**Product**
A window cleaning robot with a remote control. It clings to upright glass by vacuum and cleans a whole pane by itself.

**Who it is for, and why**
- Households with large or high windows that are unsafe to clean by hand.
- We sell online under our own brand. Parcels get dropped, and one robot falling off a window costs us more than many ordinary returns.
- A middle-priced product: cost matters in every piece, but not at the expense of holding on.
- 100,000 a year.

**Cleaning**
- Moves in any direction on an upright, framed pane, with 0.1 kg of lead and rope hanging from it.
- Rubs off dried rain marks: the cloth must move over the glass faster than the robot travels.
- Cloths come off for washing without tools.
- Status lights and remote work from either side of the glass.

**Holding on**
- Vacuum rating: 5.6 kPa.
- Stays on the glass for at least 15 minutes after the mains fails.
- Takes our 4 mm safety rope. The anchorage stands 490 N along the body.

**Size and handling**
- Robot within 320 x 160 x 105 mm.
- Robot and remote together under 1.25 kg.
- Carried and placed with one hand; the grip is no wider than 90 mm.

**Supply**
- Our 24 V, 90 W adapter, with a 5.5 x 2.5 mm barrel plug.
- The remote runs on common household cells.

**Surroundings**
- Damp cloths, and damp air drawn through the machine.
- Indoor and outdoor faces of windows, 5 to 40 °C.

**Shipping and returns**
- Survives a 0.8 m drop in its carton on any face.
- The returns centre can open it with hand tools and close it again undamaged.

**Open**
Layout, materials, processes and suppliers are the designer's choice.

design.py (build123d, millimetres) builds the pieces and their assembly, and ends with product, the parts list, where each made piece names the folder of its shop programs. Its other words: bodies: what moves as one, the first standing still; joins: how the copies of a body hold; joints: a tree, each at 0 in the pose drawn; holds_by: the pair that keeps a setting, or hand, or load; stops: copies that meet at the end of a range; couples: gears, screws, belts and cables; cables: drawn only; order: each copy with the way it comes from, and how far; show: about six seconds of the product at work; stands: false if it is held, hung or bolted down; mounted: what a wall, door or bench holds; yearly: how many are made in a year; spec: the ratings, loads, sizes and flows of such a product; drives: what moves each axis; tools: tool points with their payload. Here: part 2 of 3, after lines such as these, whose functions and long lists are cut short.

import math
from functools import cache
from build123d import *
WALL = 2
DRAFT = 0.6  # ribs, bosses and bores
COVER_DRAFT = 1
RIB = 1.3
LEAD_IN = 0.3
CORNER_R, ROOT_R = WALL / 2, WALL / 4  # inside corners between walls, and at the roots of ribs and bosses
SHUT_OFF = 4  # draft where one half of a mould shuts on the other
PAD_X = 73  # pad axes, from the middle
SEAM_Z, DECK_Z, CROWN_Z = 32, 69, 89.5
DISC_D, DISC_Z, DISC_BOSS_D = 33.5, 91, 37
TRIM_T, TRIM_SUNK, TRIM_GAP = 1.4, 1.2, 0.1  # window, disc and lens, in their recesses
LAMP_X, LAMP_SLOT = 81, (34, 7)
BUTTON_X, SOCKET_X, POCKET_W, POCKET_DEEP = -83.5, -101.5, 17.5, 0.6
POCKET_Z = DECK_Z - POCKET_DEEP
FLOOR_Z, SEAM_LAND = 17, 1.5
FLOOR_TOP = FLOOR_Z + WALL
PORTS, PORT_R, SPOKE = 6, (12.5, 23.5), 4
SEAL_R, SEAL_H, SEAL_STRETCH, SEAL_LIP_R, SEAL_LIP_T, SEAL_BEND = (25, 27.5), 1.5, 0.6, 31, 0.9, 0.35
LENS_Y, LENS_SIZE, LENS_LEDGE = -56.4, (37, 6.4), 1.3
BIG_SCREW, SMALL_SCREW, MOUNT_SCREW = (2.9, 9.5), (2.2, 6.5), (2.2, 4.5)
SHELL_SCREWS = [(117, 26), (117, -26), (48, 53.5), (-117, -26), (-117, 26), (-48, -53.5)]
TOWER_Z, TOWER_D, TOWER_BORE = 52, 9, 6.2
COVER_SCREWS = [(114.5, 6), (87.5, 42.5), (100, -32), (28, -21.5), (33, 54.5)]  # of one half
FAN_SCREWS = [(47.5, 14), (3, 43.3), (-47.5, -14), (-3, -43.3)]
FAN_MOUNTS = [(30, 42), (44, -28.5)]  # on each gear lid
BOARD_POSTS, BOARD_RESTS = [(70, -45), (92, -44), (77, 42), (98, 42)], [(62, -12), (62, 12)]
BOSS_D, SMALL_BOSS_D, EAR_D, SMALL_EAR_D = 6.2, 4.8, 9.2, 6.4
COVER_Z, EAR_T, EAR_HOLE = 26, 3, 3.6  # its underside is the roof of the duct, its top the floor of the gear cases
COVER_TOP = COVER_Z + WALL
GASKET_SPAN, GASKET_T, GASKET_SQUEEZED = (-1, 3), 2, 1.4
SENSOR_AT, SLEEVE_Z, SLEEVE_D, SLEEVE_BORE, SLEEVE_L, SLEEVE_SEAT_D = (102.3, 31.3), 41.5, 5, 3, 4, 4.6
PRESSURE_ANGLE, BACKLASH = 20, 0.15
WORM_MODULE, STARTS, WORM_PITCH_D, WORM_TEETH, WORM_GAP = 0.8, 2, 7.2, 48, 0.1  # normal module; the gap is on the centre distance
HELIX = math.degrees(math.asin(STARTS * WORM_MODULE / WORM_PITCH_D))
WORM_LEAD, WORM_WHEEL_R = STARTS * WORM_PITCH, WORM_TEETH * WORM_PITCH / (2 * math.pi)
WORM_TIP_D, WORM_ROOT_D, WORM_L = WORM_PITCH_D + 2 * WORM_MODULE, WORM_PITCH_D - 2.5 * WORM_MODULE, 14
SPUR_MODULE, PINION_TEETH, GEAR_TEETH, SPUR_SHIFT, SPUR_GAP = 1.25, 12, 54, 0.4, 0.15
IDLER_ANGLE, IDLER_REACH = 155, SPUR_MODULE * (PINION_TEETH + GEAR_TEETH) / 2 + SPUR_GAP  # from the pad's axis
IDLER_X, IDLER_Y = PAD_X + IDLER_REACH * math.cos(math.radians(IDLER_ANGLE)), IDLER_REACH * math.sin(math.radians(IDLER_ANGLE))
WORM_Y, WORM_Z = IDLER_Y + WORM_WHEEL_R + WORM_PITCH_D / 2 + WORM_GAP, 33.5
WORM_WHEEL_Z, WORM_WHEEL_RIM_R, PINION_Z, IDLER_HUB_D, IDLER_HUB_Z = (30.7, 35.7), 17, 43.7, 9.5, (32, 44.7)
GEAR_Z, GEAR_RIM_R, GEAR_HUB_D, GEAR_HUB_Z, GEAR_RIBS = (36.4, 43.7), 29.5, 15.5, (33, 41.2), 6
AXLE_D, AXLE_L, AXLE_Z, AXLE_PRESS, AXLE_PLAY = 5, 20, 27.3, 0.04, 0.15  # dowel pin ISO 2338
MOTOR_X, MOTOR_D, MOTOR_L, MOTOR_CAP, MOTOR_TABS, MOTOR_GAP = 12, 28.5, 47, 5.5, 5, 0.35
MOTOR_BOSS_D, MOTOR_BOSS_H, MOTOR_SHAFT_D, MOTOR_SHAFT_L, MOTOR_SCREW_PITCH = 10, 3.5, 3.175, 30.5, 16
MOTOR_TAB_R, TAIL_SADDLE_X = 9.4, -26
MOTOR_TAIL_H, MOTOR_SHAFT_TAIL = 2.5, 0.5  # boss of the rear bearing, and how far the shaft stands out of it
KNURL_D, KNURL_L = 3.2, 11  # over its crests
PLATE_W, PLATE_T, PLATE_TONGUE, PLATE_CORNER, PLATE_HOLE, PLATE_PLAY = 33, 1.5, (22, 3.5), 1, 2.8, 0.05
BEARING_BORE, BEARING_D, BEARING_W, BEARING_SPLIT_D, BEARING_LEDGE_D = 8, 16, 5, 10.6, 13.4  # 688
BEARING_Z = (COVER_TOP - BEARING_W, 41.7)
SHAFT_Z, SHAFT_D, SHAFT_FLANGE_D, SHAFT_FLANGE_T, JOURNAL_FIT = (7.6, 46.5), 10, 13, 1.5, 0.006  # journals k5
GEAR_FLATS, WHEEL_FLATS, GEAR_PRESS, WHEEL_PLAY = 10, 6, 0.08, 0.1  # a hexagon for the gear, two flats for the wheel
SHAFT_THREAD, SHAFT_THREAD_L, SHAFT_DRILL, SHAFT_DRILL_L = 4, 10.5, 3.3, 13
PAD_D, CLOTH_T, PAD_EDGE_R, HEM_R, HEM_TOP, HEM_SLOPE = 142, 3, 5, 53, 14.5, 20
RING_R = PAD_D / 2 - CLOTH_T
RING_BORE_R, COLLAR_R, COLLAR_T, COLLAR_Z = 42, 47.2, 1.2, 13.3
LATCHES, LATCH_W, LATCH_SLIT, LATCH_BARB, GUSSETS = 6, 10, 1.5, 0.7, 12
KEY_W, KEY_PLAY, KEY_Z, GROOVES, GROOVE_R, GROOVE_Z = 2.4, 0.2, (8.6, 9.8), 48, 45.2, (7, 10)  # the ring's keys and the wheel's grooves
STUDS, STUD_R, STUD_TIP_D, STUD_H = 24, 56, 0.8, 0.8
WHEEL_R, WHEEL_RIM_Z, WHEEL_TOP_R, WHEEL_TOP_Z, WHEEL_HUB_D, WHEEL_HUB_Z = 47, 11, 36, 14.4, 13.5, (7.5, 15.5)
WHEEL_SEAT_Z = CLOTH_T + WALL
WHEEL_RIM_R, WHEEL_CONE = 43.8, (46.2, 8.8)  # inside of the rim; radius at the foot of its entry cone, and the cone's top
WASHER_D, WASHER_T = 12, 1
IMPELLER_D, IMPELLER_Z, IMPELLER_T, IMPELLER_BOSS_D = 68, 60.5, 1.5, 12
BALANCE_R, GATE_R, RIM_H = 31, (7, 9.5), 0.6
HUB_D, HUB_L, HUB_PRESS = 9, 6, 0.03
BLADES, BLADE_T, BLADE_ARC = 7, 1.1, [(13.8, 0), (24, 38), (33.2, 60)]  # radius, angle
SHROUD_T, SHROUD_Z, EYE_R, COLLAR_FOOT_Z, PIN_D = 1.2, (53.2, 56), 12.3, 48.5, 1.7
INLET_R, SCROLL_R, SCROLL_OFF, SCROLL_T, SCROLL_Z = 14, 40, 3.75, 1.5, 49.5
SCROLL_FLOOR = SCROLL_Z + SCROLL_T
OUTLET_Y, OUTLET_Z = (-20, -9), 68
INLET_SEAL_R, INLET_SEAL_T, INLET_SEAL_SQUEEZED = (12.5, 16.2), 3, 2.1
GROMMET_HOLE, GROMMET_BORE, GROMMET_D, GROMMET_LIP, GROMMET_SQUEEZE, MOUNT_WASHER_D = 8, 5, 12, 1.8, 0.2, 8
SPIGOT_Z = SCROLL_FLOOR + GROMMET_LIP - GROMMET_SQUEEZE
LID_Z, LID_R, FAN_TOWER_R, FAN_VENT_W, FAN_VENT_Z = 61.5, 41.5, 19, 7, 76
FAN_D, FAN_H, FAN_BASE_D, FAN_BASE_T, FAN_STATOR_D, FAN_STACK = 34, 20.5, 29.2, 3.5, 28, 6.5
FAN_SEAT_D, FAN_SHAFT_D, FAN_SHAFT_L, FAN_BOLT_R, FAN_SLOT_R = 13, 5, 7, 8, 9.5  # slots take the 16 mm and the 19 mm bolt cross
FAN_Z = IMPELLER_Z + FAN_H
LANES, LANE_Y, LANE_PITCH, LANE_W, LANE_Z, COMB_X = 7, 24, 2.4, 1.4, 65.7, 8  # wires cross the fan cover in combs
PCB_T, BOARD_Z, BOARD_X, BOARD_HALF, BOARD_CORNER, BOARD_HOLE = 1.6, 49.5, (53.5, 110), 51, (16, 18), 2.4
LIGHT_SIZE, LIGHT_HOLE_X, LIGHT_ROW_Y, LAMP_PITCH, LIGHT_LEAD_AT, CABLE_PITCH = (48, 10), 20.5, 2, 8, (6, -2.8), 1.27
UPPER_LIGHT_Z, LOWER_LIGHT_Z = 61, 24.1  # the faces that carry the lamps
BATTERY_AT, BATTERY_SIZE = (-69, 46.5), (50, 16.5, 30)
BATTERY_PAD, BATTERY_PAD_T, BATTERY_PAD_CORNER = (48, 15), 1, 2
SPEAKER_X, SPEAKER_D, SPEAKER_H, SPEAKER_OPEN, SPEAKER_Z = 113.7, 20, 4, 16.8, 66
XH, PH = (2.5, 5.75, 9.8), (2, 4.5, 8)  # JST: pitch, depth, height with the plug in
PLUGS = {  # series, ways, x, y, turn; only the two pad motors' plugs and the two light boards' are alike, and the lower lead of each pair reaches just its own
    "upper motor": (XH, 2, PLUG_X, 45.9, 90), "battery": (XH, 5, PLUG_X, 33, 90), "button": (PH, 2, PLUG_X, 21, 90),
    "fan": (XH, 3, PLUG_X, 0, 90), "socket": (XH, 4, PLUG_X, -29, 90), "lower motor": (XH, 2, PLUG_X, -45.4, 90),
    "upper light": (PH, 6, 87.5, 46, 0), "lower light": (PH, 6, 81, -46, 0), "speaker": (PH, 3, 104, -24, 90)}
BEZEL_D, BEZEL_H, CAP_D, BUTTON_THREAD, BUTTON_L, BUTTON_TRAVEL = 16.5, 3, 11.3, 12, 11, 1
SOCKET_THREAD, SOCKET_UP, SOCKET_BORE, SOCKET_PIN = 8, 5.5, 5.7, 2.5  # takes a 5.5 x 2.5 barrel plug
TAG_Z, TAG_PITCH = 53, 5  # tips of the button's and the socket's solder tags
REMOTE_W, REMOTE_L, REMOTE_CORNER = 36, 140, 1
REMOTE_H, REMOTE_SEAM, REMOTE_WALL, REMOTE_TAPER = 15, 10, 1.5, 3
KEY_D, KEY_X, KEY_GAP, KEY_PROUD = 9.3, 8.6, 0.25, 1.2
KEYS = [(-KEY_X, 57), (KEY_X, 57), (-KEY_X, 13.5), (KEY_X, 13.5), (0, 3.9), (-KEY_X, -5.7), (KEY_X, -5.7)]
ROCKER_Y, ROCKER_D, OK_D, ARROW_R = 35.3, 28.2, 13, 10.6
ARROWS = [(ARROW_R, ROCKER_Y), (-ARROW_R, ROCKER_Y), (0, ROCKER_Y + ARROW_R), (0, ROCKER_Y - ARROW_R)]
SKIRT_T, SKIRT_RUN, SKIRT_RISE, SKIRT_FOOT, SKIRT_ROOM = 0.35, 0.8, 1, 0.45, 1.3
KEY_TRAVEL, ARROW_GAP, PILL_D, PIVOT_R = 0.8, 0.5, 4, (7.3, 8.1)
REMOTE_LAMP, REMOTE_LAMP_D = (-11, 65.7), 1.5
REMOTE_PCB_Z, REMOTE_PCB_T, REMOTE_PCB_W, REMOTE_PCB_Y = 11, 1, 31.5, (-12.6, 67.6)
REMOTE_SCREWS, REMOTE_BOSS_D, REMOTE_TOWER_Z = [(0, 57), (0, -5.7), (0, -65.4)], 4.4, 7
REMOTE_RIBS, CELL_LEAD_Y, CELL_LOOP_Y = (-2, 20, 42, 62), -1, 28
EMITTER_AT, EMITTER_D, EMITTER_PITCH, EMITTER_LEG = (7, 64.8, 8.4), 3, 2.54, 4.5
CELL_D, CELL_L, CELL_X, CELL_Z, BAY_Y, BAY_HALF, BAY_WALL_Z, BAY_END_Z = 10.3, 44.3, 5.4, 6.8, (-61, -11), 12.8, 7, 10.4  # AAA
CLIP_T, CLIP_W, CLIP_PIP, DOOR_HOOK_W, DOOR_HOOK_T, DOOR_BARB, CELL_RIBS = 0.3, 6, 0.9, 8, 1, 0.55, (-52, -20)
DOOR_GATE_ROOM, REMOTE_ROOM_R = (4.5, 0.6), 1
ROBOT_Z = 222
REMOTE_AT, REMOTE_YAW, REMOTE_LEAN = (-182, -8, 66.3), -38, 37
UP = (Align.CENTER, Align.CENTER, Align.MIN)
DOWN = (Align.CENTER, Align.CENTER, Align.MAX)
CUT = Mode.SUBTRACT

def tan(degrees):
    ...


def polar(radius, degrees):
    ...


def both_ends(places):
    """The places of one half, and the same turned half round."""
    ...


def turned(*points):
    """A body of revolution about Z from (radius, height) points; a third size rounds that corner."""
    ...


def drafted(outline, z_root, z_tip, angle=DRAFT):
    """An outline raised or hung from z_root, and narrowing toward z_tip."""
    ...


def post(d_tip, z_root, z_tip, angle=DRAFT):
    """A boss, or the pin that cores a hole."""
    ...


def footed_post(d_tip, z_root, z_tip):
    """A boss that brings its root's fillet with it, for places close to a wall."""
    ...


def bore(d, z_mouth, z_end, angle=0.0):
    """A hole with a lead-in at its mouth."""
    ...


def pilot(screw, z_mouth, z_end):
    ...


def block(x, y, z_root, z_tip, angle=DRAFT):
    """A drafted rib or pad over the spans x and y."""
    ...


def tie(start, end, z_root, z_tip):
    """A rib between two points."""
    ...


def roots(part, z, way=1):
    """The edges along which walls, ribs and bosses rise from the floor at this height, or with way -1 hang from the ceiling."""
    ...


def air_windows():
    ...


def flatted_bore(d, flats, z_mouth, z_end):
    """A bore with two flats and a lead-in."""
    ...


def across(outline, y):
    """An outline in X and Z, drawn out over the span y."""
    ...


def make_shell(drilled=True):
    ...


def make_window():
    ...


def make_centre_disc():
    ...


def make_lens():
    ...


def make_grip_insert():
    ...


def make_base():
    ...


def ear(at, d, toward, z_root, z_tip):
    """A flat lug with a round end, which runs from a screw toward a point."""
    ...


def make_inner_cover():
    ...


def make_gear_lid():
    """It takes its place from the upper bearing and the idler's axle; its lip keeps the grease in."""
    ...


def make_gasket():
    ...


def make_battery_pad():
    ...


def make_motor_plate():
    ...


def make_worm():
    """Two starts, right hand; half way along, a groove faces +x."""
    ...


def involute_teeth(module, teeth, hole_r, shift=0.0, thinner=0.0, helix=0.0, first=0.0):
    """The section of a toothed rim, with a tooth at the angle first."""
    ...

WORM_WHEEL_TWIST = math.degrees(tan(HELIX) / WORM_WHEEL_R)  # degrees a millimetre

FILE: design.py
@cache
def make_worm_wheel(hobbed=True):
    """The idler: a helical wheel that matches the worm's lead, in one with the pinion of the spur stage."""
    (foot, top), rim = WORM_WHEEL_Z, WORM_WHEEL_RIM_R
    with BuildPart() as wheel:
        add(turned((0, top), (rim + 1, top), (rim + 1, foot), (rim, foot), (rim - 0.1, top - WALL), (0, top - WALL)))
        add(post(IDLER_HUB_D, top - WALL, IDLER_HUB_Z[0]))
        fillet(roots(wheel.part, top - WALL, -1), CORNER_R)
        add(post(IDLER_HUB_D, top, IDLER_HUB_Z[1]))
        extrude(Pos(0, 0, top) * involute_teeth(SPUR_MODULE, PINION_TEETH, IDLER_HUB_D / 2 - 0.5, SPUR_SHIFT, BACKLASH / 2), PINION_Z - top, dir=(0, 0, 1))
        fillet(roots(wheel.part, top), ROOT_R)
        add(bore(AXLE_D + AXLE_PLAY, *IDLER_HUB_Z), mode=CUT)
        if hobbed:
            section = Pos(0, 0, foot) * involute_teeth(WORM_MODULE, WORM_TEETH, rim + 0.5, helix=HELIX)
            add(Solid.extrude_linear_with_rotation(section.face(), (0, 0, foot), (0, 0, top - foot), (top - foot) * WORM_WHEEL_TWIST))
        else:
            add(turned((rim + 0.5, foot), (WORM_WHEEL_R + WORM_MODULE + 0.05, foot), (WORM_WHEEL_R + WORM_MODULE, top), (rim + 0.5, top)))
    return wheel.part


def hexagon(flats):
    with BuildSketch() as plan:
        RegularPolygon(flats / 2, 6, major_radius=False)
    return plan.sketch


@cache
def make_output_gear():
    (foot, top), (hub, web), rim = GEAR_Z, GEAR_HUB_Z, GEAR_RIM_R
    with BuildPart() as gear:
        add(turned((0, web - WALL), (rim - 0.1, web - WALL), (rim, foot), (rim + 1.5, foot), (rim + 1.5, top), (rim, top), (rim - 0.1, web), (0, web)))
        add(post(GEAR_HUB_D, web - WALL, hub))
        with PolarLocations(0, GEAR_RIBS):
            add(tie((GEAR_HUB_D / 2 - 1, 0), (rim + 0.5, 0), web - WALL, foot + 0.3))
        extrude(Pos(0, 0, hub) * hexagon(GEAR_FLATS - GEAR_PRESS), web - hub, dir=(0, 0, 1), mode=CUT)
        add(drafted(hexagon(GEAR_FLATS + 2 * LEAD_IN), hub, hub + 1.5 * LEAD_IN, 45), mode=CUT)
        teeth = involute_teeth(SPUR_MODULE, GEAR_TEETH, rim + 1, -SPUR_SHIFT, BACKLASH / 2, first=IDLER_ANGLE + 180 / GEAR_TEETH)
        extrude(Pos(0, 0, foot) * teeth, top - foot, dir=(0, 0, 1))
    return gear.part


def make_shaft():
    (z0, z1), (hub, web), r, big = SHAFT_Z, GEAR_HUB_Z, (BEARING_BORE + JOURNAL_FIT) / 2, SHAFT_D / 2
    low, high, flange = BEARING_Z[0] + BEARING_W, BEARING_Z[1], hub - SHAFT_FLANGE_T
    with BuildPart() as shaft:
        add(turned((0, z0), (r - LEAD_IN, z0), (r, z0 + LEAD_IN), (r, low), (big, low), (big, flange), (SHAFT_FLANGE_D / 2, flange), (SHAFT_FLANGE_D / 2, hub), (big - 0.1, hub),
                   (big - 0.1, high), (r, high), (r, z1 - LEAD_IN), (r - LEAD_IN, z1), (0, z1)))
        extrude(Pos(0, 0, hub) * hexagon(GEAR_FLATS), web - hub, dir=(0, 0, 1))
        with Locations((0, 0, z0)):
            with GridLocations(0, WHEEL_FLATS + 2, 1, 2):
                Box(SHAFT_D, 2, WHEEL_HUB_Z[1] - z0, align=UP, mode=CUT)
        add(bore(SHAFT_THREAD, z0, z0 + SHAFT_THREAD_L), mode=CUT)
        tip = z0 + SHAFT_DRILL_L
        add(turned((0, z0), (SHAFT_DRILL / 2, z0), (SHAFT_DRILL / 2, tip), (0, tip + SHAFT_DRILL / 2 / tan(59))), mode=CUT)
    return shaft.part


# ---------------------------------------------------------------- pads

def radial(outline, r):
    """An outline across and up, drawn out along X over the span r."""
    with BuildPart() as body:
        with BuildSketch(Plane.YZ.offset(r[0])):
            Polygon(*outline, *[(-y, z) for y, z in outline[::-1] if y], align=None)
        extrude(amount=r[1] - r[0])
    return body.part


def key_groove():
    """It flares until it meets its neighbours, so that a key finds one wherever the ring is offered."""
    half, mouth, (flare, end) = KEY_W / 2 + KEY_PLAY, GROOVE_R * tan(180 / GROOVES) - 0.25, GROOVE_Z
    return radial([(mouth, WHEEL_SEAT_Z), (half, flare), (half - 0.04, end)], (GROOVE_R, WHEEL_R + 1))


@cache
def make_wheel():
    seat, top, rim = WHEEL_SEAT_Z, WHEEL_TOP_Z, WHEEL_R
    with BuildPart() as wheel:
        add(turned((0, top), (WHEEL_TOP_R, top), (RING_BORE_R + 0.6, seat + WALL, ROOT_R), (WHEEL_RIM_R, seat + WALL, ROOT_R), (WHEEL_RIM_R + 0.1, WHEEL_RIM_Z), (rim, WHEEL_RIM_Z),
                   (rim - 0.03, WHEEL_CONE[1]), (WHEEL_CONE[0], seat), (RING_BORE_R - 0.3, seat), (WHEEL_TOP_R - 0.9, top - WALL, CORNER_R), (0, top - WALL)))
        add(post(WHEEL_HUB_D, top, WHEEL_HUB_Z[0]))
        add(post(WHEEL_HUB_D - 1.5, top, WHEEL_HUB_Z[1]))
        with PolarLocations(0, PORTS):  # ribs that keep the cloth from being sucked in
            add(tie((WHEEL_HUB_D / 2 - 0.2, 0), (RING_BORE_R - 1, 0), top - 1, seat) & turned((0, seat), (RING_BORE_R + 0.5, seat), (WHEEL_TOP_R - 0.6, top - 1), (0, top - 1)))
        fillet(roots(wheel.part, top - WALL, -1) + roots(wheel.part, top), ROOT_R)
        with PolarLocations(0, GROOVES):  # they drive the cloth ring
            add(key_groove(), mode=CUT)
        extrude(Pos(0, 0, top) * air_windows(), WALL, dir=(0, 0, -1), mode=CUT)
        add(flatted_bore(BEARING_BORE + WHEEL_PLAY, WHEEL_FLATS + WHEEL_PLAY, *WHEEL_HUB_Z[::-1]), mode=CUT)
    return wheel.part


def hem_z(r):
    """Height of the underside of the cloth's hem."""
    x, z = polar(PAD_EDGE_R - CLOTH_T, 90 - HEM_SLOPE)
    return PAD_EDGE_R + z + (PAD_D / 2 - PAD_EDGE_R + x - r) * tan(HEM_SLOPE)


@cache
def make_cloth_ring():
    foot, seat, out, edge = CLOTH_T, WHEEL_SEAT_Z, COLLAR_R + COLLAR_T, PAD_EDGE_R - CLOTH_T
    centre = Vector(RING_R - edge, PAD_EDGE_R)
    catch = WHEEL_RIM_Z - (COLLAR_R - WHEEL_R) + 0.05  # a ramp of 45 degrees lies on the wheel's rim, and lets go when the ring is peeled off
    with BuildPart() as ring:
        with BuildSketch(Plane.XZ):
            with BuildLine():
                rim = CenterArc(centre, edge, -90, 120)
                Polyline(rim @ 1, (RING_R - WALL, (rim @ 1).Y), (RING_R - WALL - 1, seat), (out + 0.1, seat), (out, COLLAR_Z), (COLLAR_R + 0.5, COLLAR_Z),
                         (COLLAR_R + 0.1, COLLAR_Z - 0.6), (COLLAR_R, seat), (RING_BORE_R, seat), (RING_BORE_R, foot), rim @ 0)
            make_face()
        revolve(axis=Axis.Z)
        barb = turned((COLLAR_R + 0.6, catch - 0.6), (COLLAR_R - LATCH_BARB, catch + LATCH_BARB), (COLLAR_R - LATCH_BARB, catch + LATCH_BARB + 0.2), (COLLAR_R + 0.6, COLLAR_Z))
        with PolarLocations(0, LATCHES):
            add(barb & Solid.make_box(5, LATCH_W, COLLAR_Z, Plane((COLLAR_R - 3, -LATCH_W / 2, 0))))
            for side in (1, -1):
                add(block((COLLAR_R - 3, out + 1), (side * (LATCH_W / 2 - 0.1), side * (LATCH_W / 2 + LATCH_SLIT)), COLLAR_Z, seat), mode=CUT)
        with PolarLocations(0, LATCHES, 180 / LATCHES):  # pointed keys
            add(radial([(KEY_W / 2 + 0.04, seat), (KEY_W / 2, KEY_Z[0]), (0, KEY_Z[1])], (GROOVE_R + KEY_PLAY, COLLAR_R + 0.5)))
        slope = turned((0, foot), (centre.X + edge / 2, foot), (centre.X + edge / 2, centre.Y + edge / 3), (centre.X, hem_z(centre.X) - 0.2), (HEM_R, hem_z(HEM_R) - 0.2), (0, hem_z(HEM_R) - 0.2))
        with PolarLocations(0, GUSSETS, 180 / GUSSETS):  # gussets under the hem
            add(tie((out - 0.5, 0), (RING_R - 0.5, 0), seat, COLLAR_Z) & slope)
        with PolarLocations(STUD_R, STUDS):  # studs that drive the cloth
            add(post(STUD_TIP_D, foot, foot - STUD_H, 25))
    return ring.part


def make_cloth():
    centre = Vector(PAD_D / 2 - PAD_EDGE_R, PAD_EDGE_R)
    hem = Vector(HEM_R, hem_z(HEM_R))
    with BuildPart() as cloth:
        with BuildSketch(Plane.XZ):
            with BuildLine():
                outer = CenterArc(centre, PAD_EDGE_R, -90, 180 - HEM_SLOPE)
                inner = CenterArc(centre, PAD_EDGE_R - CLOTH_T, -90, 180 - HEM_SLOPE)
                seam = Vector(HEM_R + CLOTH_T, hem_z(HEM_R + CLOTH_T) + CLOTH_T * math.hypot(1, tan(HEM_SLOPE)))
                Polyline(outer @ 1, seam, (seam.X, HEM_TOP), (HEM_R, HEM_TOP), hem, inner @ 1)  # the hem holds the elastic
                Polyline(inner @ 0, (0, CLOTH_T), (0, 0), outer @ 0)
            make_face()
        revolve(axis=Axis.Z)
    return cloth.part


SEAL_TIP_Z = WHEEL_TOP_Z - SEAL_BEND


def make_wheel_seal():
    """A face seal: it is stretched over the base's collar, and suction presses its thin lip onto the wheel."""
    (r0, r1), under = SEAL_R, FLOOR_Z - SEAL_H
    with BuildPart() as seal:
        add(turned((r0 - SEAL_STRETCH, FLOOR_Z), (r0 - SEAL_STRETCH, under), (r1 - 0.5, under), (SEAL_LIP_R, SEAL_TIP_Z), (SEAL_LIP_R, SEAL_TIP_Z + SEAL_LIP_T),
                   (r1, under + SEAL_LIP_T - 0.15), (r1, FLOOR_Z)))
    return seal.part


# ---------------------------------------------------------------- fan

def shroud_z(r):
    """Height of the shroud's upper face."""
    r0 = EYE_R + SHROUD_T
    return SHROUD_Z[0] + (r - r0) * (SHROUD_Z[1] - SHROUD_Z[0]) / (IMPELLER_D / 2 - r0)


@cache
def make_impeller():
    under, far = IMPELLER_Z - IMPELLER_T, IMPELLER_D
    with BuildSketch() as plan:
        with BuildLine(mode=Mode.PRIVATE) as path:
            ThreePointArc(*[polar(*p) for p in BLADE_ARC])
        SlotArc(path.edges()[0], BLADE_T + 0.1)
    with BuildPart() as blade:
        add(drafted(plan.sketch, under, SHROUD_Z[0] - 1))
        add(turned((0, 0), (far, 0), (far, shroud_z(far)), (0, shroud_z(0))), rotation=(0, 0, 180), mode=CUT)
    with BuildPart() as impeller:
        with Locations((0, 0, under)):
            Cylinder(IMPELLER_D / 2 + CORNER_R, IMPELLER_T, align=UP)
        add(post(IMPELLER_BOSS_D, under, IMPELLER_Z - HUB_L + 1, 8))
        with PolarLocations(0, BLADES):
            add(blade.part)
        fillet(roots(impeller.part, under, -1), IMPELLER_T / 2)
        with PolarLocations(BLADE_ARC[1][0], BLADES, BLADE_ARC[1][1]):  # pins that centre the shroud
            add(post(PIN_D, under, shroud_z(BLADE_ARC[1][0]) - SHROUD_T + 0.2))
        Cylinder(IMPELLER_D / 2, IMPELLER_Z, align=UP, mode=Mode.INTERSECT)
        with BuildSketch(Plane.XY.offset(IMPELLER_Z)):  # a rim from which stock is milled in balancing, and a ring for the gate
            for inner, outer in ((BALANCE_R, IMPELLER_D / 2), GATE_R):
                Circle(outer)
                Circle(inner, mode=CUT)
        extrude(amount=RIM_H)
        with Locations((0, 0, IMPELLER_Z)):
            Cylinder(HUB_D / 2, HUB_L, align=DOWN, mode=CUT)
    return impeller.part


def make_impeller_hub():
    """Knurled outside and moulded in; its reamed bore centres the impeller on the motor's ground shaft."""
    with BuildPart() as hub:
        Cylinder(HUB_D / 2, HUB_L, align=DOWN)
        add(bore(FAN_SHAFT_D - HUB_PRESS, 0, -HUB_L), mode=CUT)
    return hub.part


def make_shroud():
    r0, r1 = EYE_R + SHROUD_T, IMPELLER_D / 2
    with BuildPart() as shroud:
        add(turned((EYE_R, COLLAR_FOOT_Z), (r0 - 0.05, COLLAR_FOOT_Z), (r0, SHROUD_Z[0] - SHROUD_T, SHROUD_T / 2), (r1, SHROUD_Z[1] - SHROUD_T), (r1, SHROUD_Z[1]),
                   (r0 - 0.4, shroud_z(r0 - 0.4)), (EYE_R + 0.05, SHROUD_Z[0] - 0.9)))
        with PolarLocations(BLADE_ARC[1][0], BLADES, BLADE_ARC[1][1]):
            Cylinder(PIN_D / 2 + 0.06, IMPELLER_Z, align=UP, mode=CUT)
    return shroud.part


def scroll_wall():
    """One of the two; it ends in a pocket, from which the air leaves upward."""
    x = SCROLL_OFF + SCROLL_R
    meet = math.sqrt(SCROLL_R**2 - OUTLET_Y[0]**2) - SCROLL_OFF
    with BuildSketch() as plan:
        with BuildLine(mode=Mode.PRIVATE) as path:
            CenterArc((SCROLL_OFF, 0), SCROLL_R, 0, 180)
            FilletPolyline((x, 0), (x, OUTLET_Y[0]), (meet + 0.3, OUTLET_Y[0]), radius=3)
        SlotArc(path.wire(), SCROLL_T + 0.1)
    return drafted(plan.sketch, SCROLL_FLOOR, LID_Z)


def outlet(grow):
    inside = lambda y: math.sqrt((SCROLL_R + SCROLL_T)**2 - y**2) - SCROLL_OFF
    x, (y0, y1) = SCROLL_OFF + SCROLL_R - SCROLL_T, (OUTLET_Y[0] + SCROLL_T, OUTLET_Y[1])
    with BuildSketch() as plan:
        Polygon((inside(y0), y0), (x, y0), (x, y1), (inside(y1), y1), align=None)
        fillet(plan.vertices(), 1.5)
        if grow:
            offset(amount=grow)
    return plan.sketch


def fan_outline():
    with BuildSketch() as plan:
        SlotCenterToCenter(2 * SCROLL_OFF, 2 * LID_R)
        with Locations(*both_ends([(LID_R / 2 + SCROLL_OFF / 2, OUTLET_Y[0] / 2 - 0.75)])):
            RectangleRounded(LID_R + SCROLL_OFF, 1.5 - OUTLET_Y[0], 1)
        with Locations(*FAN_SCREWS):
            Circle(EAR_D / 2)
    return plan.sketch


@cache
def make_fan_housing():
    foot = COVER_TOP + INLET_SEAL_SQUEEZED
    with BuildPart() as housing:
        extrude(Pos(0, 0, SCROLL_Z) * fan_outline(), SCROLL_T, dir=(0, 0, 1))
        add([ear(at, GROMMET_D + 2, (0, 0), SCROLL_Z, SCROLL_FLOOR) for at in both_ends(FAN_MOUNTS)])
        with PolarLocations(0, 2):
            add(scroll_wall())
        add(post(2 * (INLET_R + SCROLL_T) - 0.2, SCROLL_Z, foot))  # the inlet, which stands on its foam seal
        add(bore(2 * INLET_R + 0.2, SCROLL_FLOOR, foot, DRAFT), mode=CUT)
        with Locations(*FAN_SCREWS):
            add(post(BOSS_D, SCROLL_FLOOR, LID_Z))
        fillet(roots(housing.part, SCROLL_FLOOR), ROOT_R)
        fillet(roots(housing.part, SCROLL_Z, -1), SCROLL_T / 2)
        with Locations(*FAN_SCREWS):
            add(pilot(BIG_SCREW, LID_Z, SCROLL_FLOOR), mode=CUT)
        with Locations(*both_ends(FAN_MOUNTS)):
            Cylinder(GROMMET_HOLE / 2, 2 * SCROLL_FLOOR, mode=CUT)
    return housing.part


def make_inlet_seal():
    return make_ring(2 * INLET_SEAL_R[1], 2 * INLET_SEAL_R[0], INLET_SEAL_T)


def lane(k):
    return LANE_Y + k * LANE_PITCH


def wire_comb():
    """The deck closes its notches from above."""
    top = LANE_Z + LANE_W / 2
    with BuildPart() as comb:
        add(block((-RIB / 2, RIB / 2), (lane(-0.75), lane(LANES - 0.25)), LID_Z + WALL, top))
        with Locations(*[(0, lane(k), top) for k in range(LANES)]):
            Box(2 * RIB, LANE_W, LANE_W + 0.1, align=DOWN, mode=CUT)
    return comb.part


def fan_vents():
    """Notches in the motor's tower, for its cooling air and its leads."""
    with BuildPart() as vents:
        with PolarLocations(0, 4):
            add(block((FAN_BASE_D / 2 - 2, FAN_TOWER_R + 4), (-FAN_VENT_W / 2, FAN_VENT_W / 2), FAN_Z + WALL + 1, FAN_VENT_Z, 3))
    return vents.part


@cache
def make_fan_cover():
    with BuildPart() as lid:
        extrude(Pos(0, 0, LID_Z) * fan_outline(), WALL, dir=(0, 0, 1))
        with BuildSketch(Plane.XY.offset(LID_Z)):  # a round and a long collar locate it on their bosses
            with Locations(*FAN_SCREWS[::2]):
                Circle(EAR_D / 2 - 0.2)
            with Locations(FAN_SCREWS[0]):
                Circle(BOSS_D / 2 + 0.1, mode=CUT)
            with Locations(FAN_SCREWS[2]):
                SlotCenterToCenter(0.6, BOSS_D + 0.2, rotation=math.degrees(math.atan2(*FAN_SCREWS[0][::-1])), mode=CUT)
        extrude(amount=-1)
        add(post(2 * (FAN_TOWER_R + WALL), LID_Z + WALL, FAN_Z + WALL, COVER_DRAFT))
        fillet(lid.edges().group_by(Axis.Z)[-1], 1.5)
        fillet(roots(lid.part, LID_Z + WALL), CORNER_R)
        add(post(2 * FAN_TOWER_R, LID_Z, FAN_Z, COVER_DRAFT), mode=CUT)
        fillet(roots(lid.part, FAN_Z, -1), CORNER_R)
        add(fan_vents(), mode=CUT)
        with BuildSketch(Plane.XY.offset(FAN_Z)):
            Circle(FAN_SHAFT_D / 2 + 1)
            with PolarLocations((FAN_BOLT_R + FAN_SLOT_R) / 2, 4, 45):
                SlotCenterToCenter(FAN_SLOT_R - FAN_BOLT_R, 3.1)
        extrude(amount=WALL, mode=CUT)
        with PolarLocations(0, 2):  # the outlets blow up into the spine, away from the main board
            add(drafted(outlet(RIB), LID_Z + WALL, OUTLET_Z))
            add(drafted(outlet(0), LID_Z, OUTLET_Z), mode=CUT)
            add([Pos(x, 0) * wire_comb() for x in (COMB_X, -COMB_X)])
        fillet([edge for edge in roots(lid.part, LID_Z + WALL) if edge.length < 2 * math.pi * FAN_TOWER_R], ROOT_R)
        with Locations(*FAN_SCREWS):
            Cylinder(BIG_SCREW[0] / 2 + 0.15, 2 * FAN_Z, mode=CUT)
    return lid.part


# ---------------------------------------------------------------- circuit boards

(BOARD_X0, BOARD_X1), (CORNER_X, CORNER_Y) = BOARD_X, BOARD_CORNER
BOARD_OUTLINE = [(BOARD_X0, -BOARD_HALF), (BOARD_X1 - CORNER_X + 3, -BOARD_HALF), (BOARD_X1, CORNER_Y - BOARD_HALF), (BOARD_X1, BOARD_HALF - CORNER_Y),
                 (BOARD_X1 - CORNER_X + 3, BOARD_HALF), (BOARD_X0, BOARD_HALF)]
LIGHT_OUTLINE = [(x * LIGHT_SIZE[0] / 2, y * LIGHT_SIZE[1] / 2) for x, y in ((-1, -1), (1, -1), (1, 1), (-1, 1))]
LIGHT_HOLES = [(-LIGHT_HOLE_X, 0), (LIGHT_HOLE_X, 0)]
REMOTE_OUTLINE = [(x * REMOTE_PCB_W / 2, REMOTE_PCB_Y[y]) for x, y in ((-1, 0), (1, 0), (1, 1), (-1, 1))]
REMOTE_PCB_HOLE = REMOTE_BOSS_D + 0.4


def bare_board(outline, holes, d, thickness):
    with BuildPart() as board:
        with BuildSketch():
            Polygon(*outline, align=None)
            with Locations(*holes):
                Circle(d / 2, mode=CUT)
        extrude(amount=thickness)
    return board.part


def make_main_board():
    return bare_board(BOARD_OUTLINE, BOARD_POSTS, BOARD_HOLE, PCB_T)


def make_light_board():
    return bare_board(LIGHT_OUTLINE, LIGHT_HOLES, BOARD_HOLE, PCB_T)


def make_remote_board():
    return bare_board(REMOTE_OUTLINE, REMOTE_SCREWS[:2], REMOTE_PCB_HOLE, REMOTE_PCB_T)


# ---------------------------------------------------------------- remote

def remote_outline(inset=0.0):
    with BuildSketch() as plan:
        RectangleRounded(REMOTE_W - 2 * inset, REMOTE_L - 2 * inset, REMOTE_ROOM_R if inset else REMOTE_CORNER)
    return plan.sketch

@cache
def make_remote_front():
    under = REMOTE_H - REMOTE_WALL
    with BuildPart() as front:
        add(drafted(remote_outline(), REMOTE_SEAM, REMOTE_H, COVER_DRAFT))
        chamfer(front.edges().group_by(Axis.Z)[-1], 0.4)
        add(drafted(remote_outline(REMOTE_WALL), REMOTE_SEAM, under, COVER_DRAFT), mode=CUT)
        for y in CELL_RIBS:
            add(block((-BAY_HALF, BAY_HALF), (y - 0.5, y + 0.5), under, CELL_Z + CELL_D / 2 + 0.1))
        fillet(roots(front.part, under, -1), ROOT_R)
        with Locations(*REMOTE_SCREWS):
            add(footed_post(REMOTE_BOSS_D, under, REMOTE_TOWER_Z))
            add(pilot(SMALL_SCREW, REMOTE_TOWER_Z, under), mode=CUT)
        with BuildSketch(Plane.XY.offset(under)):
            with Locations(*KEYS):
                Circle(KEY_D / 2 + KEY_GAP)
            with Locations((0, ROCKER_Y)):
                Circle(ROCKER_D / 2 + KEY_GAP)
            with Locations(REMOTE_LAMP):
                Circle(REMOTE_LAMP_D / 2)
        extrude(amount=REMOTE_WALL, mode=CUT)
    return front.part


@cache
def make_remote_back():
    (y0, y1), w = BAY_Y, REMOTE_WALL
    inside = REMOTE_W / 2 - w
    with BuildPart() as back:
        add(drafted(remote_outline(), REMOTE_SEAM, 0, REMOTE_TAPER))
        add(drafted(remote_outline(w), REMOTE_SEAM, w, REMOTE_TAPER), mode=CUT)
        for side in (1, -1):
            add(block((side * BAY_HALF, side * (BAY_HALF + RIB)), (y0 - 1, y1 + 1), w, BAY_WALL_Z))
            for y in REMOTE_RIBS:  # they carry the board, and their tips centre the front
                add(block((side * BAY_HALF, side * (inside + 0.5)), (y - RIB / 2, y + RIB / 2), w, REMOTE_SEAM))
                add(block((side * (BAY_HALF + 0.5), side * (inside - 0.1)), (y - RIB / 2 + 0.1, y + RIB / 2 - 0.1), REMOTE_SEAM, REMOTE_PCB_Z))
            for y in CELL_RIBS:  # they guide the cells, and the door stops on them
                add(block((side * (CELL_X + CELL_D / 2 + 0.15), side * (BAY_HALF + 0.8)), (y - RIB / 2, y + RIB / 2), w, BAY_WALL_Z + 1))
        for y in ((y0 - RIB, y0), (y1, y1 + RIB)):
            add(block((-BAY_HALF - RIB, BAY_HALF + RIB), y, w, BAY_END_Z))
        with Locations((0, ROCKER_Y)):
            add(post(2, w, REMOTE_PCB_Z))
        with Locations((0, (y0 + y1) / 2)):
            Box(2 * BAY_HALF, y1 - y0, w, align=UP, mode=CUT)
        fillet(roots(back.part, w), ROOT_R)
        with Locations(*REMOTE_SCREWS):
            add(footed_post(REMOTE_BOSS_D + 2.2, w, REMOTE_TOWER_Z))
            add(post(4.5, 0, REMOTE_TOWER_Z - w), mode=CUT)
            Cylinder(SMALL_SCREW[0] / 2 + 0.1, 2 * REMOTE_TOWER_Z, mode=CUT)
        with Locations((0, y1)):  # pocket for the stub of the door's gate
            Box(DOOR_GATE_ROOM[0], 2 * DOOR_GATE_ROOM[1], w, align=UP, mode=CUT)
        with BuildSketch(Plane.XZ.offset(-REMOTE_L / 2)):  # notch for the infrared lamp
            with Locations((EMITTER_AT[0], REMOTE_SEAM)):
                SlotCenterToCenter(2 * (REMOTE_SEAM - EMITTER_AT[2]), EMITTER_D + 0.4, rotation=90)
        extrude(amount=w + 0.5, mode=CUT)
    return back.part


def door_hook_band():
    """The hooks narrow toward their tips, since the halves of the mould shut along their sides."""
    middle = sum(BAY_Y) / 2
    return block((-REMOTE_W / 2, REMOTE_W / 2), (middle - DOOR_HOOK_W / 2, middle + DOOR_HOOK_W / 2), 0, REMOTE_SEAM, SHUT_OFF)


def make_battery_door():
    (y0, y1), half = BAY_Y, BAY_HALF - 0.15
    catch = BAY_WALL_Z - 0.12  # the barbs' backs slope at 50 degrees, and let go under a finger nail
    with BuildPart() as door:
        with BuildSketch():
            with Locations((0, (y0 + y1) / 2)):
                Rectangle(2 * half, y1 - y0 - 0.3)
            with Locations((0, y0)):
                RectangleRounded(8, 3, 1, mode=CUT)  # nail notch
        extrude(amount=REMOTE_WALL)
        for side in (1, -1):
            outline = [(half - DOOR_HOOK_T - 0.1, REMOTE_WALL), (half, REMOTE_WALL), (half + 0.07, catch), (BAY_HALF + DOOR_BARB, catch + 0.8),
                       (BAY_HALF + DOOR_BARB, catch + 1.1), (half - 0.1, catch + 2.7), (half - DOOR_HOOK_T, catch + 2.7)]
            with BuildSketch(mode=Mode.PRIVATE) as hook:
                Polygon(*[(side * x, z) for x, z in outline][::side], align=None)
            add(across(hook.sketch, BAY_Y) & door_hook_band())
    return door.part


KEYPAD_Z = REMOTE_PCB_Z + REMOTE_PCB_T
KEY_UNDER_Z = KEYPAD_Z + KEY_TRAVEL + 0.4
SKIRT_WIDTH = SKIRT_T * math.hypot(SKIRT_RUN, SKIRT_RISE) / SKIRT_RISE


def skirt_face(r, out=0.0):
    """Top and foot of the cone under a key of this radius: its inner face."""
    at = lambda z: (r + SKIRT_RUN - SKIRT_WIDTH + (KEYPAD_Z + SKIRT_FOOT - z) * SKIRT_RUN / SKIRT_RISE + out, z)
    return at(KEY_UNDER_Z), at(KEYPAD_Z + SKIRT_FOOT - 0.25)


def key_on_skirt(r, r_in=0.0):
    """A key stands on a thin cone, which snaps through when it is pressed."""
    (r_top, _), (r_foot, z_foot), top = *skirt_face(r), REMOTE_H + KEY_PROUD
    foot, out = KEYPAD_Z + SKIRT_FOOT, r + SKIRT_ROOM
    with BuildPart() as key:
        add(turned((r_in, KEY_UNDER_Z), (r_top, KEY_UNDER_Z), (r_foot, z_foot), (r_foot, KEYPAD_Z), (out, KEYPAD_Z), (out, foot), (r + SKIRT_RUN, foot),
                   (r, foot + SKIRT_RISE), (r, top), (r_in, top)))
        fillet(key.edges().group_by(Axis.Z)[-1], 0.5)
    return key.part


@cache
def make_keypad():
    mat = REMOTE_H - REMOTE_WALL
    with BuildPart() as pad:
        with BuildSketch(Plane.XY.offset(KEYPAD_Z)):
            with Locations((0, sum(REMOTE_PCB_Y) / 2)):
                RectangleRounded(REMOTE_PCB_W + 0.7, REMOTE_PCB_Y[1] - REMOTE_PCB_Y[0] + 0.7, 1)
            with Locations(*REMOTE_SCREWS[:2]):
                Circle(REMOTE_PCB_HOLE / 2, mode=CUT)
            with Locations(REMOTE_LAMP):
                Rectangle(3.6, 2.6, mode=CUT)
            with Locations(*KEYS):
                Circle(KEY_D / 2 + SKIRT_ROOM, mode=CUT)
            with Locations((0, ROCKER_Y)):
                Circle(ROCKER_D / 2 + SKIRT_ROOM, mode=CUT)
        extrude(amount=mat - KEYPAD_Z)
        top = pad.faces().sort_by(Axis.Z)[-1]  # clears the fillets of the front's wall and bosses
        chamfer(top.outer_wire().edges() + top.edges().filter_by(GeomType.CIRCLE).filter_by(lambda e: math.isclose(2 * e.radius, REMOTE_PCB_HOLE)), 0.22)
        with Locations(*KEYS):
            add(key_on_skirt(KEY_D / 2))
        with Locations((0, ROCKER_Y)):  # the arrow ring tips on a rim that stands on the board, and stays up when the middle key sinks
            add(key_on_skirt(OK_D / 2))
            add(key_on_skirt(ROCKER_D / 2, PIVOT_R[0]))
            add(turned((PIVOT_R[0], KEYPAD_Z), (PIVOT_R[1], KEYPAD_Z), (PIVOT_R[1], KEY_UNDER_Z), (PIVOT_R[0], KEY_UNDER_Z)))
        for places, gap in (([*KEYS, (0, ROCKER_Y)], KEY_TRAVEL), (ARROWS, ARROW_GAP)):
            with BuildSketch(Plane.XY.offset(KEY_UNDER_Z)):  # contact pills, whose printed carbon is left out
                with Locations(*places):
                    Circle(PILL_D / 2)
            extrude(amount=KEYPAD_Z + gap - KEY_UNDER_Z)
    return pad.part


# ---------------------------------------------------------------- bought parts

def make_screw(d, length, head_d, head_h, point):
    with BuildPart() as screw:
        Cylinder(head_d / 2, head_h, align=UP)
        fillet(screw.edges().group_by(Axis.Z)[-1], 0.5 * head_h)
        add(turned((0, 0), (d / 2, 0), (d / 2, point - length), (max(d / 2 - point, 0.1 * d), -length), (0, -length)))
        with Locations((0, 0, head_h)):  # cross recess
            Box(0.5 * head_d, 0.12 * head_d, 0.55 * head_h, align=DOWN, mode=CUT)
            Box(0.12 * head_d, 0.5 * head_d, 0.55 * head_h, align=DOWN, mode=CUT)
    return screw.part


def make_tapping_screw(d, length):
    return make_screw(d, length, 1.9 * d, 0.83 * d, 0.8 * d)


def make_mount_screw():
    with BuildPart() as screw:
        add(make_tapping_screw(*MOUNT_SCREW))
        Cylinder(MOUNT_WASHER_D / 2, 0.6, align=UP)
    return screw.part


def make_axle():
    with BuildPart() as pin:
        Cylinder(AXLE_D / 2, AXLE_L, align=UP)
        chamfer(pin.edges().filter_by(GeomType.CIRCLE), 0.5)
    return pin.part


def make_grommet():
    r0, r1, r2, lip = GROMMET_BORE / 2, GROMMET_HOLE / 2, GROMMET_D / 2, GROMMET_LIP
    with BuildPart() as grommet:
        add(turned((r0, lip), (r2, lip), (r2, 0), (r1, 0), (r1, -SCROLL_T), (r2, -SCROLL_T), (r2, -SCROLL_T - lip), (r0, -SCROLL_T - lip)))
        fillet(grommet.edges().filter_by(GeomType.CIRCLE).filter_by(lambda e: e.radius > r1 + 1 and not -SCROLL_T - 0.1 < e.center().Z < 0.1), 0.8)
    return grommet.part


def make_ring(outer, inner, height):
    with BuildPart() as ring:
        Cylinder(outer / 2, height, align=UP)
        Cylinder(inner / 2, height, align=UP, mode=CUT)
    return ring.part


def make_nut(thread, flats, height):
    corner = flats / math.sqrt(3)
    with BuildPart() as nut:
        with BuildSketch():
            RegularPolygon(corner, 6)
        extrude(amount=height)
        add(turned((0, 0), (flats / 2 - 0.1, 0), (corner + 0.1, 0.5), (corner + 0.1, height - 0.5), (flats / 2 - 0.1, height), (0, height)), mode=Mode.INTERSECT)
        Cylinder(thread / 2, height, align=UP, mode=CUT)
    return nut.part


def make_pad_motor():
    with BuildPart() as motor:
        Cylinder(MOTOR_D / 2, MOTOR_L - MOTOR_CAP, align=DOWN)
        fillet(motor.edges().group_by(Axis.Z)[-1], 0.9)
        Cylinder(MOTOR_D / 2 - 0.5, MOTOR_L, align=DOWN)
        Cylinder(MOTOR_BOSS_D / 2, MOTOR_BOSS_H, align=UP)
        with Locations((0, 0, -MOTOR_L)):
            Cylinder(5, MOTOR_TAIL_H, align=DOWN)  # rear bearing
            with GridLocations(2 * MOTOR_TAB_R, 0, 2, 1):
                Box(0.4, 2.8, MOTOR_TABS, align=DOWN)
        Cylinder(MOTOR_SHAFT_D / 2 + 0.02, 3 * MOTOR_L, mode=CUT)
        with GridLocations(MOTOR_SCREW_PITCH, 0, 2, 1):
            Cylinder(1.25, 3.5, align=DOWN, mode=CUT)
    return motor.part


def make_pad_motor_shaft():
    """It runs through both bearings; the anvil bears on its rear end while the worm is pressed on."""
    with BuildPart() as shaft:
        with Locations((0, 0, MOTOR_SHAFT_L)):
            Cylinder(MOTOR_SHAFT_D / 2, MOTOR_SHAFT_L + MOTOR_L + MOTOR_TAIL_H + MOTOR_SHAFT_TAIL, align=DOWN)
        chamfer(shaft.edges().group_by(Axis.Z)[-1], LEAD_IN)
        with Locations((0, 0, MOTOR_SHAFT_L - 1.5)):  # straight knurl; only its crests bite into the worm's bore, but it is drawn plain
            Cylinder(KNURL_D / 2, KNURL_L, align=DOWN)
    return shaft.part


def make_fan_motor_base():
    with BuildPart() as base:
        with BuildSketch():
            Circle(FAN_BASE_D / 2)
            with PolarLocations(FAN_BASE_D / 2, 4, 45):
                Circle(5, mode=CUT)
        extrude(amount=FAN_BASE_T)
        Cylinder(FAN_STATOR_D * 0.2, FAN_H - 3, align=UP)  # bearing tube
        with PolarLocations(FAN_BOLT_R, 4):
            Cylinder(1.5, 3 * FAN_BASE_T, mode=CUT)
        Cylinder(FAN_STATOR_D * 0.1 + 0.1, 3 * FAN_H, mode=CUT)
    return base.part


def make_fan_motor_windings():
    with BuildPart() as stator:
        with Locations((0, 0, (FAN_BASE_T + FAN_H - 2.6) / 2)):
            Cylinder(FAN_STATOR_D / 2, FAN_STACK)
            Cylinder(FAN_STATOR_D / 2 - 1, FAN_H - 3.4 - FAN_BASE_T)
            Cylinder(FAN_STATOR_D * 0.2, FAN_H, mode=CUT)
            with PolarLocations(FAN_STATOR_D * 0.42, 12):
                Box(FAN_STATOR_D * 0.3, 1.1, FAN_H, mode=CUT)
    return stator.part


def make_fan_motor_bell():
    with BuildPart() as bell:
        with BuildSketch(Plane.XY.offset(FAN_BASE_T + 0.5)):
            Circle(FAN_D / 2)
            Circle(FAN_STATOR_D / 2 + 0.25, mode=CUT)
        extrude(amount=FAN_H - FAN_BASE_T - 1.5)
        with BuildSketch(Plane.XY.offset(FAN_H - 2.5)):
            Circle(FAN_D / 2)
            with PolarLocations((FAN_SEAT_D + FAN_STATOR_D) / 4 + 0.3, 6, 30):
                RectangleRounded(6.9, 6.2, 1.1, mode=CUT)
        extrude(amount=1.5)
        with Locations((0, 0, FAN_H)):
            Cylinder(FAN_SEAT_D / 2, 2.5, align=DOWN)
            Cylinder(FAN_STATOR_D * 0.1, FAN_H - 0.5, align=DOWN)
            Cylinder(FAN_SHAFT_D / 2, FAN_SHAFT_L, align=UP)
        chamfer(bell.edges().group_by(Axis.Z)[-1], 0.5)
    return bell.part


def make_battery():
    with BuildPart() as pack:
        Box(*BATTERY_SIZE, align=UP)
        fillet(pack.edges().filter_by(Axis.X), 1.5)
    return pack.part


def solder_tags(z_root):
    with BuildPart() as tags:
        with Locations((0, 0, z_root)):
            with GridLocations(0, TAG_PITCH, 1, 2):
                Box(2.5, 0.5, z_root + POCKET_Z - TAG_Z, align=DOWN)
    return tags.part


def make_button():
    with BuildPart() as button:
        add(turned((0, -BUTTON_L), (BUTTON_THREAD / 2, -BUTTON_L), (BUTTON_THREAD / 2, 0), (BEZEL_D / 2, 0), (BEZEL_D / 2, 1.5), (CAP_D / 2 + 1, BEZEL_H),
                   (CAP_D / 2 + 0.1, BEZEL_H), (CAP_D / 2 + 0.1, 0.4), (4, 0.4), (4, -5), (0, -5)))
        add(solder_tags(-BUTTON_L))
    return button.part


def make_button_cap():
    with BuildPart() as cap:
        with Locations((0, 0, 0.4 + BUTTON_TRAVEL)):
            Cylinder(CAP_D / 2, BEZEL_H - 0.2, align=UP)
            fillet(cap.edges().group_by(Axis.Z)[-1], 0.7)
            Cylinder(3.95, 5, align=DOWN)
    return cap.part


def make_socket():
    r = SOCKET_THREAD / 2
    with BuildPart() as socket:
        add(turned((0, -11.5), (4.5, -11.5), (4.5, -WALL - 1.5), (5.5, -WALL - 1.5), (5.5, -WALL), (r, -WALL), (r, SOCKET_UP - 0.4), (r - 0.4, SOCKET_UP),
                   (SOCKET_BORE / 2, SOCKET_UP), (SOCKET_BORE / 2, -4), (SOCKET_PIN / 2, -4), (SOCKET_PIN / 2, SOCKET_UP - 2), (0, SOCKET_UP - 1.2)))
        add(solder_tags(-11.5))
    return socket.part


def make_speaker():
    r = SPEAKER_D / 2
    with BuildPart() as speaker:
        add(turned((r, 0), (SPEAKER_OPEN / 2, 0), (SPEAKER_OPEN / 2, -0.4), (3.6, -1.2), (0, -0.6), (0, -SPEAKER_H), (5, -SPEAKER_H), (5, -2.5), (7.7, -2.5), (8.3, -1), (r, -1)))
        with Locations((0, -6.3, -2.5)):
            Box(4, 1.7, 0.6, align=DOWN)  # terminals
    return speaker.part


def make_plug(series, ways):
    """A keyed board header with its plug in it."""
    pitch, depth, height = series
    with BuildPart() as plug:
        Box((ways + 1) * pitch, depth, height - 2.5, align=UP)
        Box((ways + 0.4) * pitch, depth - 1.6, height, align=UP)
        with Locations((0, -depth / 2, 2)):
            with GridLocations((ways - 1) * pitch, 0, 2, 1):
                Box(0.8, 1, height - 4.5, align=UP, mode=CUT)  # key slots
    return plug.part


def make_pressure_sensor():
    with BuildPart() as sensor:
        Box(7, 7, 3.5, align=DOWN)
        Cylinder(SLEEVE_BORE / 2, BOARD_Z - SLEEVE_Z - 0.5, align=DOWN)
        with Locations((0, 0, -3.5)):
            Cylinder(0.5, 5, align=DOWN, mode=CUT)
    return sensor.part


def make_emitter():
    """Looks along +y; its legs are cranked up to the board."""
    r, rise = EMITTER_D / 2, REMOTE_PCB_Z - EMITTER_AT[2]
    with BuildPart() as lamp:
        with BuildSketch():
            with BuildLine():
                dome = CenterArc((0, 3.7), r, 0, 90)
                Polyline(dome @ 1, (0, 0), (r + 0.4, 0), (r + 0.4, 1), (r, 1), dome @ 0)
            make_face()
        revolve(axis=Axis.Y)
        for side in (1, -1):
            with BuildSketch(Plane.YZ.offset(side * EMITTER_PITCH / 2)):
                Polygon((0, -0.25), (0, 0.25), (-2, 0.25), (-2, rise), (-EMITTER_LEG, rise), (-EMITTER_LEG, rise - 0.5), (-2.5, rise - 0.5), (-2.5, -0.25), align=None)
            extrude(amount=0.25, both=True)
    return lamp.part


def make_cell():
    with BuildPart() as cell:
        Cylinder(CELL_D / 2, CELL_L - 1.2, align=UP)
        chamfer(cell.edges().filter_by(GeomType.CIRCLE), 0.4)
        Cylinder(1.85, CELL_L, align=UP)
    return cell.part


def make_cell_contact(reach, d_root, d_tip):
    """Clips over an end wall of the bay (y from -RIB to 0), and reaches toward +y with a pip or a coil."""
    top, foot = BAY_END_Z + CLIP_T, CELL_Z - 3.5
    with BuildPart() as clip:
        with Locations((0, -RIB / 2, top)):
            Box(CLIP_W, RIB + 2 * CLIP_T, top - foot, align=DOWN)
        with Locations((0, -RIB / 2, BAY_END_Z)):
            Box(CLIP_W, RIB, top, align=DOWN, mode=CUT)
        with Locations(Plane((0, CLIP_T, CELL_Z), z_dir=(0, 1, 0))):
            Cone(d_root / 2, d_tip / 2, reach, align=UP)
    return clip.part


# ---------------------------------------------------------------- places

ROBOT = Location(Plane((0, 0, ROBOT_Z), x_dir=(0, 0, 1), z_dir=(-1, 0, 0)))
REMOTE = Pos(*REMOTE_AT) * Rot(0, 0, REMOTE_YAW) * Rot(90, 0, 0) * Rot(0, 0, -REMOTE_LEAN) * Pos(0, 0, -REMOTE_H)
ENDS = [ROBOT, ROBOT * Rot(0, 0, 180)]  # the upper and the lower drive
PADS = [end * Pos(PAD_X, 0) for end in ENDS]
MOTORS = [end * Location(Plane((MOTOR_X, WORM_Y, WORM_Z), x_dir=(0, 1, 0), z_dir=(1, 0, 0))) for end in ENDS]
IDLERS = [end * Pos(IDLER_X, IDLER_Y) * Rot(0, 0, IDLER_ANGLE + 180) for end in ENDS]  # a tooth of the pinion faces the pad's axis
TOOTH_PAST = IDLER_ANGLE + 90 + (WORM_Z - WORM_WHEEL_Z[0]) * WORM_WHEEL_TWIST  # how far a tooth of the worm wheel has turned past the worm
WORM_PLACE = Pos(0, 0, IDLER_X - WORM_L / 2 - MOTOR_X) * Rot(0, 0, 180 + TOOTH_PAST * WORM_TEETH / STARTS)
MOUNTS = [end * Pos(*at) for end in ENDS for at in FAN_MOUNTS]
FAN = ROBOT * Pos(0, 0, FAN_Z) * Rot(180, 0, 0) * Rot(0, 0, 45)
LIGHTS = [ROBOT * Pos(LAMP_X + LIGHT_ROW_Y, 0, UPPER_LIGHT_Z - PCB_T) * Rot(0, 0, 90), ROBOT * Pos(0, LENS_Y - LIGHT_ROW_Y, LOWER_LIGHT_Z + PCB_T) * Rot(0, 180, 0)]
FLIP = Rot(180, 0, 0)
BAY_ENDS = [Pos(0, BAY_Y[0]), Pos(0, BAY_Y[1]) * Rot(0, 0, 180)]
COIL_L = BAY_Y[1] - BAY_Y[0] - CELL_L - CLIP_PIP - 2 * CLIP_T


def plug_places(series, ways):
    return [ROBOT * Pos(x, y, BOARD_Z + PCB_T) * Rot(0, 0, turn) for kind, count, x, y, turn in PLUGS.values() if (kind, count) == (series, ways)]


if __name__ == "__main__":
    big_screw, small_screw = make_tapping_screw(*BIG_SCREW), make_tapping_screw(*SMALL_SCREW)
    light_board, wheel_seal, cloth, shaft, plate = make_light_board(), make_wheel_seal(), make_cloth(), make_shaft(), make_motor_plate()
    motor, motor_shaft, axle, cell = make_pad_motor(), make_pad_motor_shaft(), make_axle(), make_cell()
    grommet, mount_screw = make_grommet(), make_mount_screw()
    outer_ring, inner_ring = make_ring(BEARING_D, BEARING_SPLIT_D + 0.1, BEARING_W), make_ring(BEARING_SPLIT_D, BEARING_BORE, BEARING_W)
    motor_screw, fan_screw, wheel_screw = make_screw(2.5, 4, 5, 2.1, 0.3), make_screw(3, 5, 5.6, 2.4, 0.35), make_screw(4, 10, 8, 3.1, 0.5)
    washer = make_ring(WASHER_D, 4.3, WASHER_T)
    plus_contact, coil_contact = make_cell_contact(CLIP_PIP, 4, 3), make_cell_contact(COIL_L, 5.6, 3.5)
    xh2, xh3, xh4, xh5, ph2, ph3, ph6 = *[make_plug(XH, ways) for ways in (2, 3, 4, 5)], *[make_plug(PH, ways) for ways in (2, 3, 6)]
    assembly = Compound(children=[
        ROBOT * make_shell(),  # Shell-1
        ROBOT * make_base(),  # Base-1
        ROBOT * Pos(0, 0, DECK_Z - TRIM_SUNK) * make_window(),  # Window-1
        ROBOT * Pos(0, 0, DISC_Z - TRIM_SUNK) * make_centre_disc(),  # Centre disc-1
        *[end * make_grip_insert() for end in ENDS],  # Grip insert
        ROBOT * Pos(0, LENS_Y, FLOOR_Z + WALL / 2 - TRIM_T) * make_lens(),  # Lens-1
        ROBOT * make_inner_cover(),  # Inner cover-1
        ROBOT * Pos(0, 0, COVER_Z - GASKET_T) * make_gasket(),  # Gasket-1
        *[end * make_gear_lid() for end in ENDS],  # Gear lid
        *[place * motor for place in MOTORS],  # Pad motor
        *[place * motor_shaft for place in MOTORS],  # Pad motor shaft
        *[place * plate for place in MOTORS],  # Motor plate
        *[place * Pos(side * MOTOR_SCREW_PITCH / 2, 0, PLATE_T) * motor_screw for place in MOTORS for side in (1, -1)],  # Motor screw
        *[place * WORM_PLACE * make_worm() for place in MOTORS],  # Worm
        *[place * Pos(0, 0, AXLE_Z) * axle for place in IDLERS],  # Idler axle
        *[place * make_worm_wheel() for place in IDLERS],  # Worm wheel
        *[pad * make_output_gear() for pad in PADS],  # Output gear
        *[pad * shaft for pad in PADS],  # Output shaft
        *[pad * Pos(0, 0, z) * outer_ring for pad in PADS for z in BEARING_Z],  # Bearing outer ring
        *[pad * Pos(0, 0, z) * inner_ring for pad in PADS for z in BEARING_Z],  # Bearing inner ring
        *[pad * wheel_seal for pad in PADS],  # Wheel seal
        *[pad * make_wheel() for pad in PADS],  # Wheel
        *[pad * Pos(0, 0, WHEEL_HUB_Z[0] - WASHER_T) * washer for pad in PADS],  # Wheel washer
        *[pad * Pos(0, 0, WHEEL_HUB_Z[0] - WASHER_T) * FLIP * wheel_screw for pad in PADS],  # Wheel screw
        *[pad * make_cloth_ring() for pad in PADS],  # Cloth ring
        *[pad * cloth for pad in PADS],  # Cloth
        ROBOT * Pos(0, 0, COVER_TOP) * make_inlet_seal(),  # Inlet seal-1
        ROBOT * make_fan_housing(),  # Fan housing-1
        *[place * Pos(0, 0, SCROLL_FLOOR) * grommet for place in MOUNTS],  # Fan mount
        *[place * Pos(0, 0, SPIGOT_Z) * mount_screw for place in MOUNTS],  # Fan mount screw
        ROBOT * make_fan_cover(),  # Fan cover-1
        FAN * make_fan_motor_base(),  # Fan motor base-1
        FAN * make_fan_motor_windings(),  # Fan motor windings-1
        FAN * make_fan_motor_bell(),  # Fan motor bell-1
        *[FAN * Pos(*polar(FAN_BOLT_R, 90 * k), -WALL) * FLIP * fan_screw for k in range(4)],  # Fan motor screw
        ROBOT * make_impeller(),  # Impeller-1
        ROBOT * make_shroud(),  # Impeller shroud-1
        ROBOT * Pos(0, 0, IMPELLER_Z) * make_impeller_hub(),  # Impeller hub-1
        ROBOT * Pos(0, 0, BOARD_Z) * make_main_board(),  # Main board-1
        *[place * light_board for place in LIGHTS],  # Light board
        *[place * xh2 for place in plug_places(XH, 2)],  # Plug XH2
        *[place * xh3 for place in plug_places(XH, 3)],  # Plug XH3
        *[place * xh4 for place in plug_places(XH, 4)],  # Plug XH4
        *[place * xh5 for place in plug_places(XH, 5)],  # Plug XH5
        *[place * ph2 for place in plug_places(PH, 2)],  # Plug PH2
        *[place * ph3 for place in plug_places(PH, 3)],  # Plug PH3
        *[place * ph6 for place in plug_places(PH, 6)],  # Plug PH6
        ROBOT * Pos(*SENSOR_AT, BOARD_Z) * make_pressure_sensor(),  # Pressure sensor-1
        ROBOT * Pos(*SENSOR_AT, SLEEVE_Z) * make_ring(SLEEVE_D, SLEEVE_BORE, SLEEVE_L),  # Sensor tube-1
        ROBOT * Pos(*BATTERY_AT, FLOOR_TOP) * make_battery_pad(),  # Battery pad-1
        ROBOT * Pos(*BATTERY_AT, FLOOR_TOP + BATTERY_PAD_T) * make_battery(),  # Battery-1
        ROBOT * Pos(BUTTON_X, 0, POCKET_Z) * make_button(),  # Button-1
        ROBOT * Pos(BUTTON_X, 0, POCKET_Z) * make_button_cap(),  # Button cap-1
        ROBOT * Pos(BUTTON_X, 0, POCKET_Z - WALL) * FLIP * make_nut(BUTTON_THREAD, 14, 2),  # Button nut-1
        ROBOT * Pos(SOCKET_X, 0, POCKET_Z) * make_socket(),  # Socket-1
        ROBOT * Pos(SOCKET_X, 0, POCKET_Z) * make_nut(SOCKET_THREAD, 10, 2),  # Socket nut-1
        ROBOT * Pos(SPEAKER_X, 0, SPEAKER_Z) * make_speaker(),  # Loudspeaker-1
        *[ROBOT * Pos(*at, TOWER_Z - WALL) * FLIP * big_screw for at in SHELL_SCREWS],  # Shell screw
        *[end * Pos(*at, COVER_Z + EAR_T) * big_screw for end in ENDS for at in COVER_SCREWS],  # Cover screw
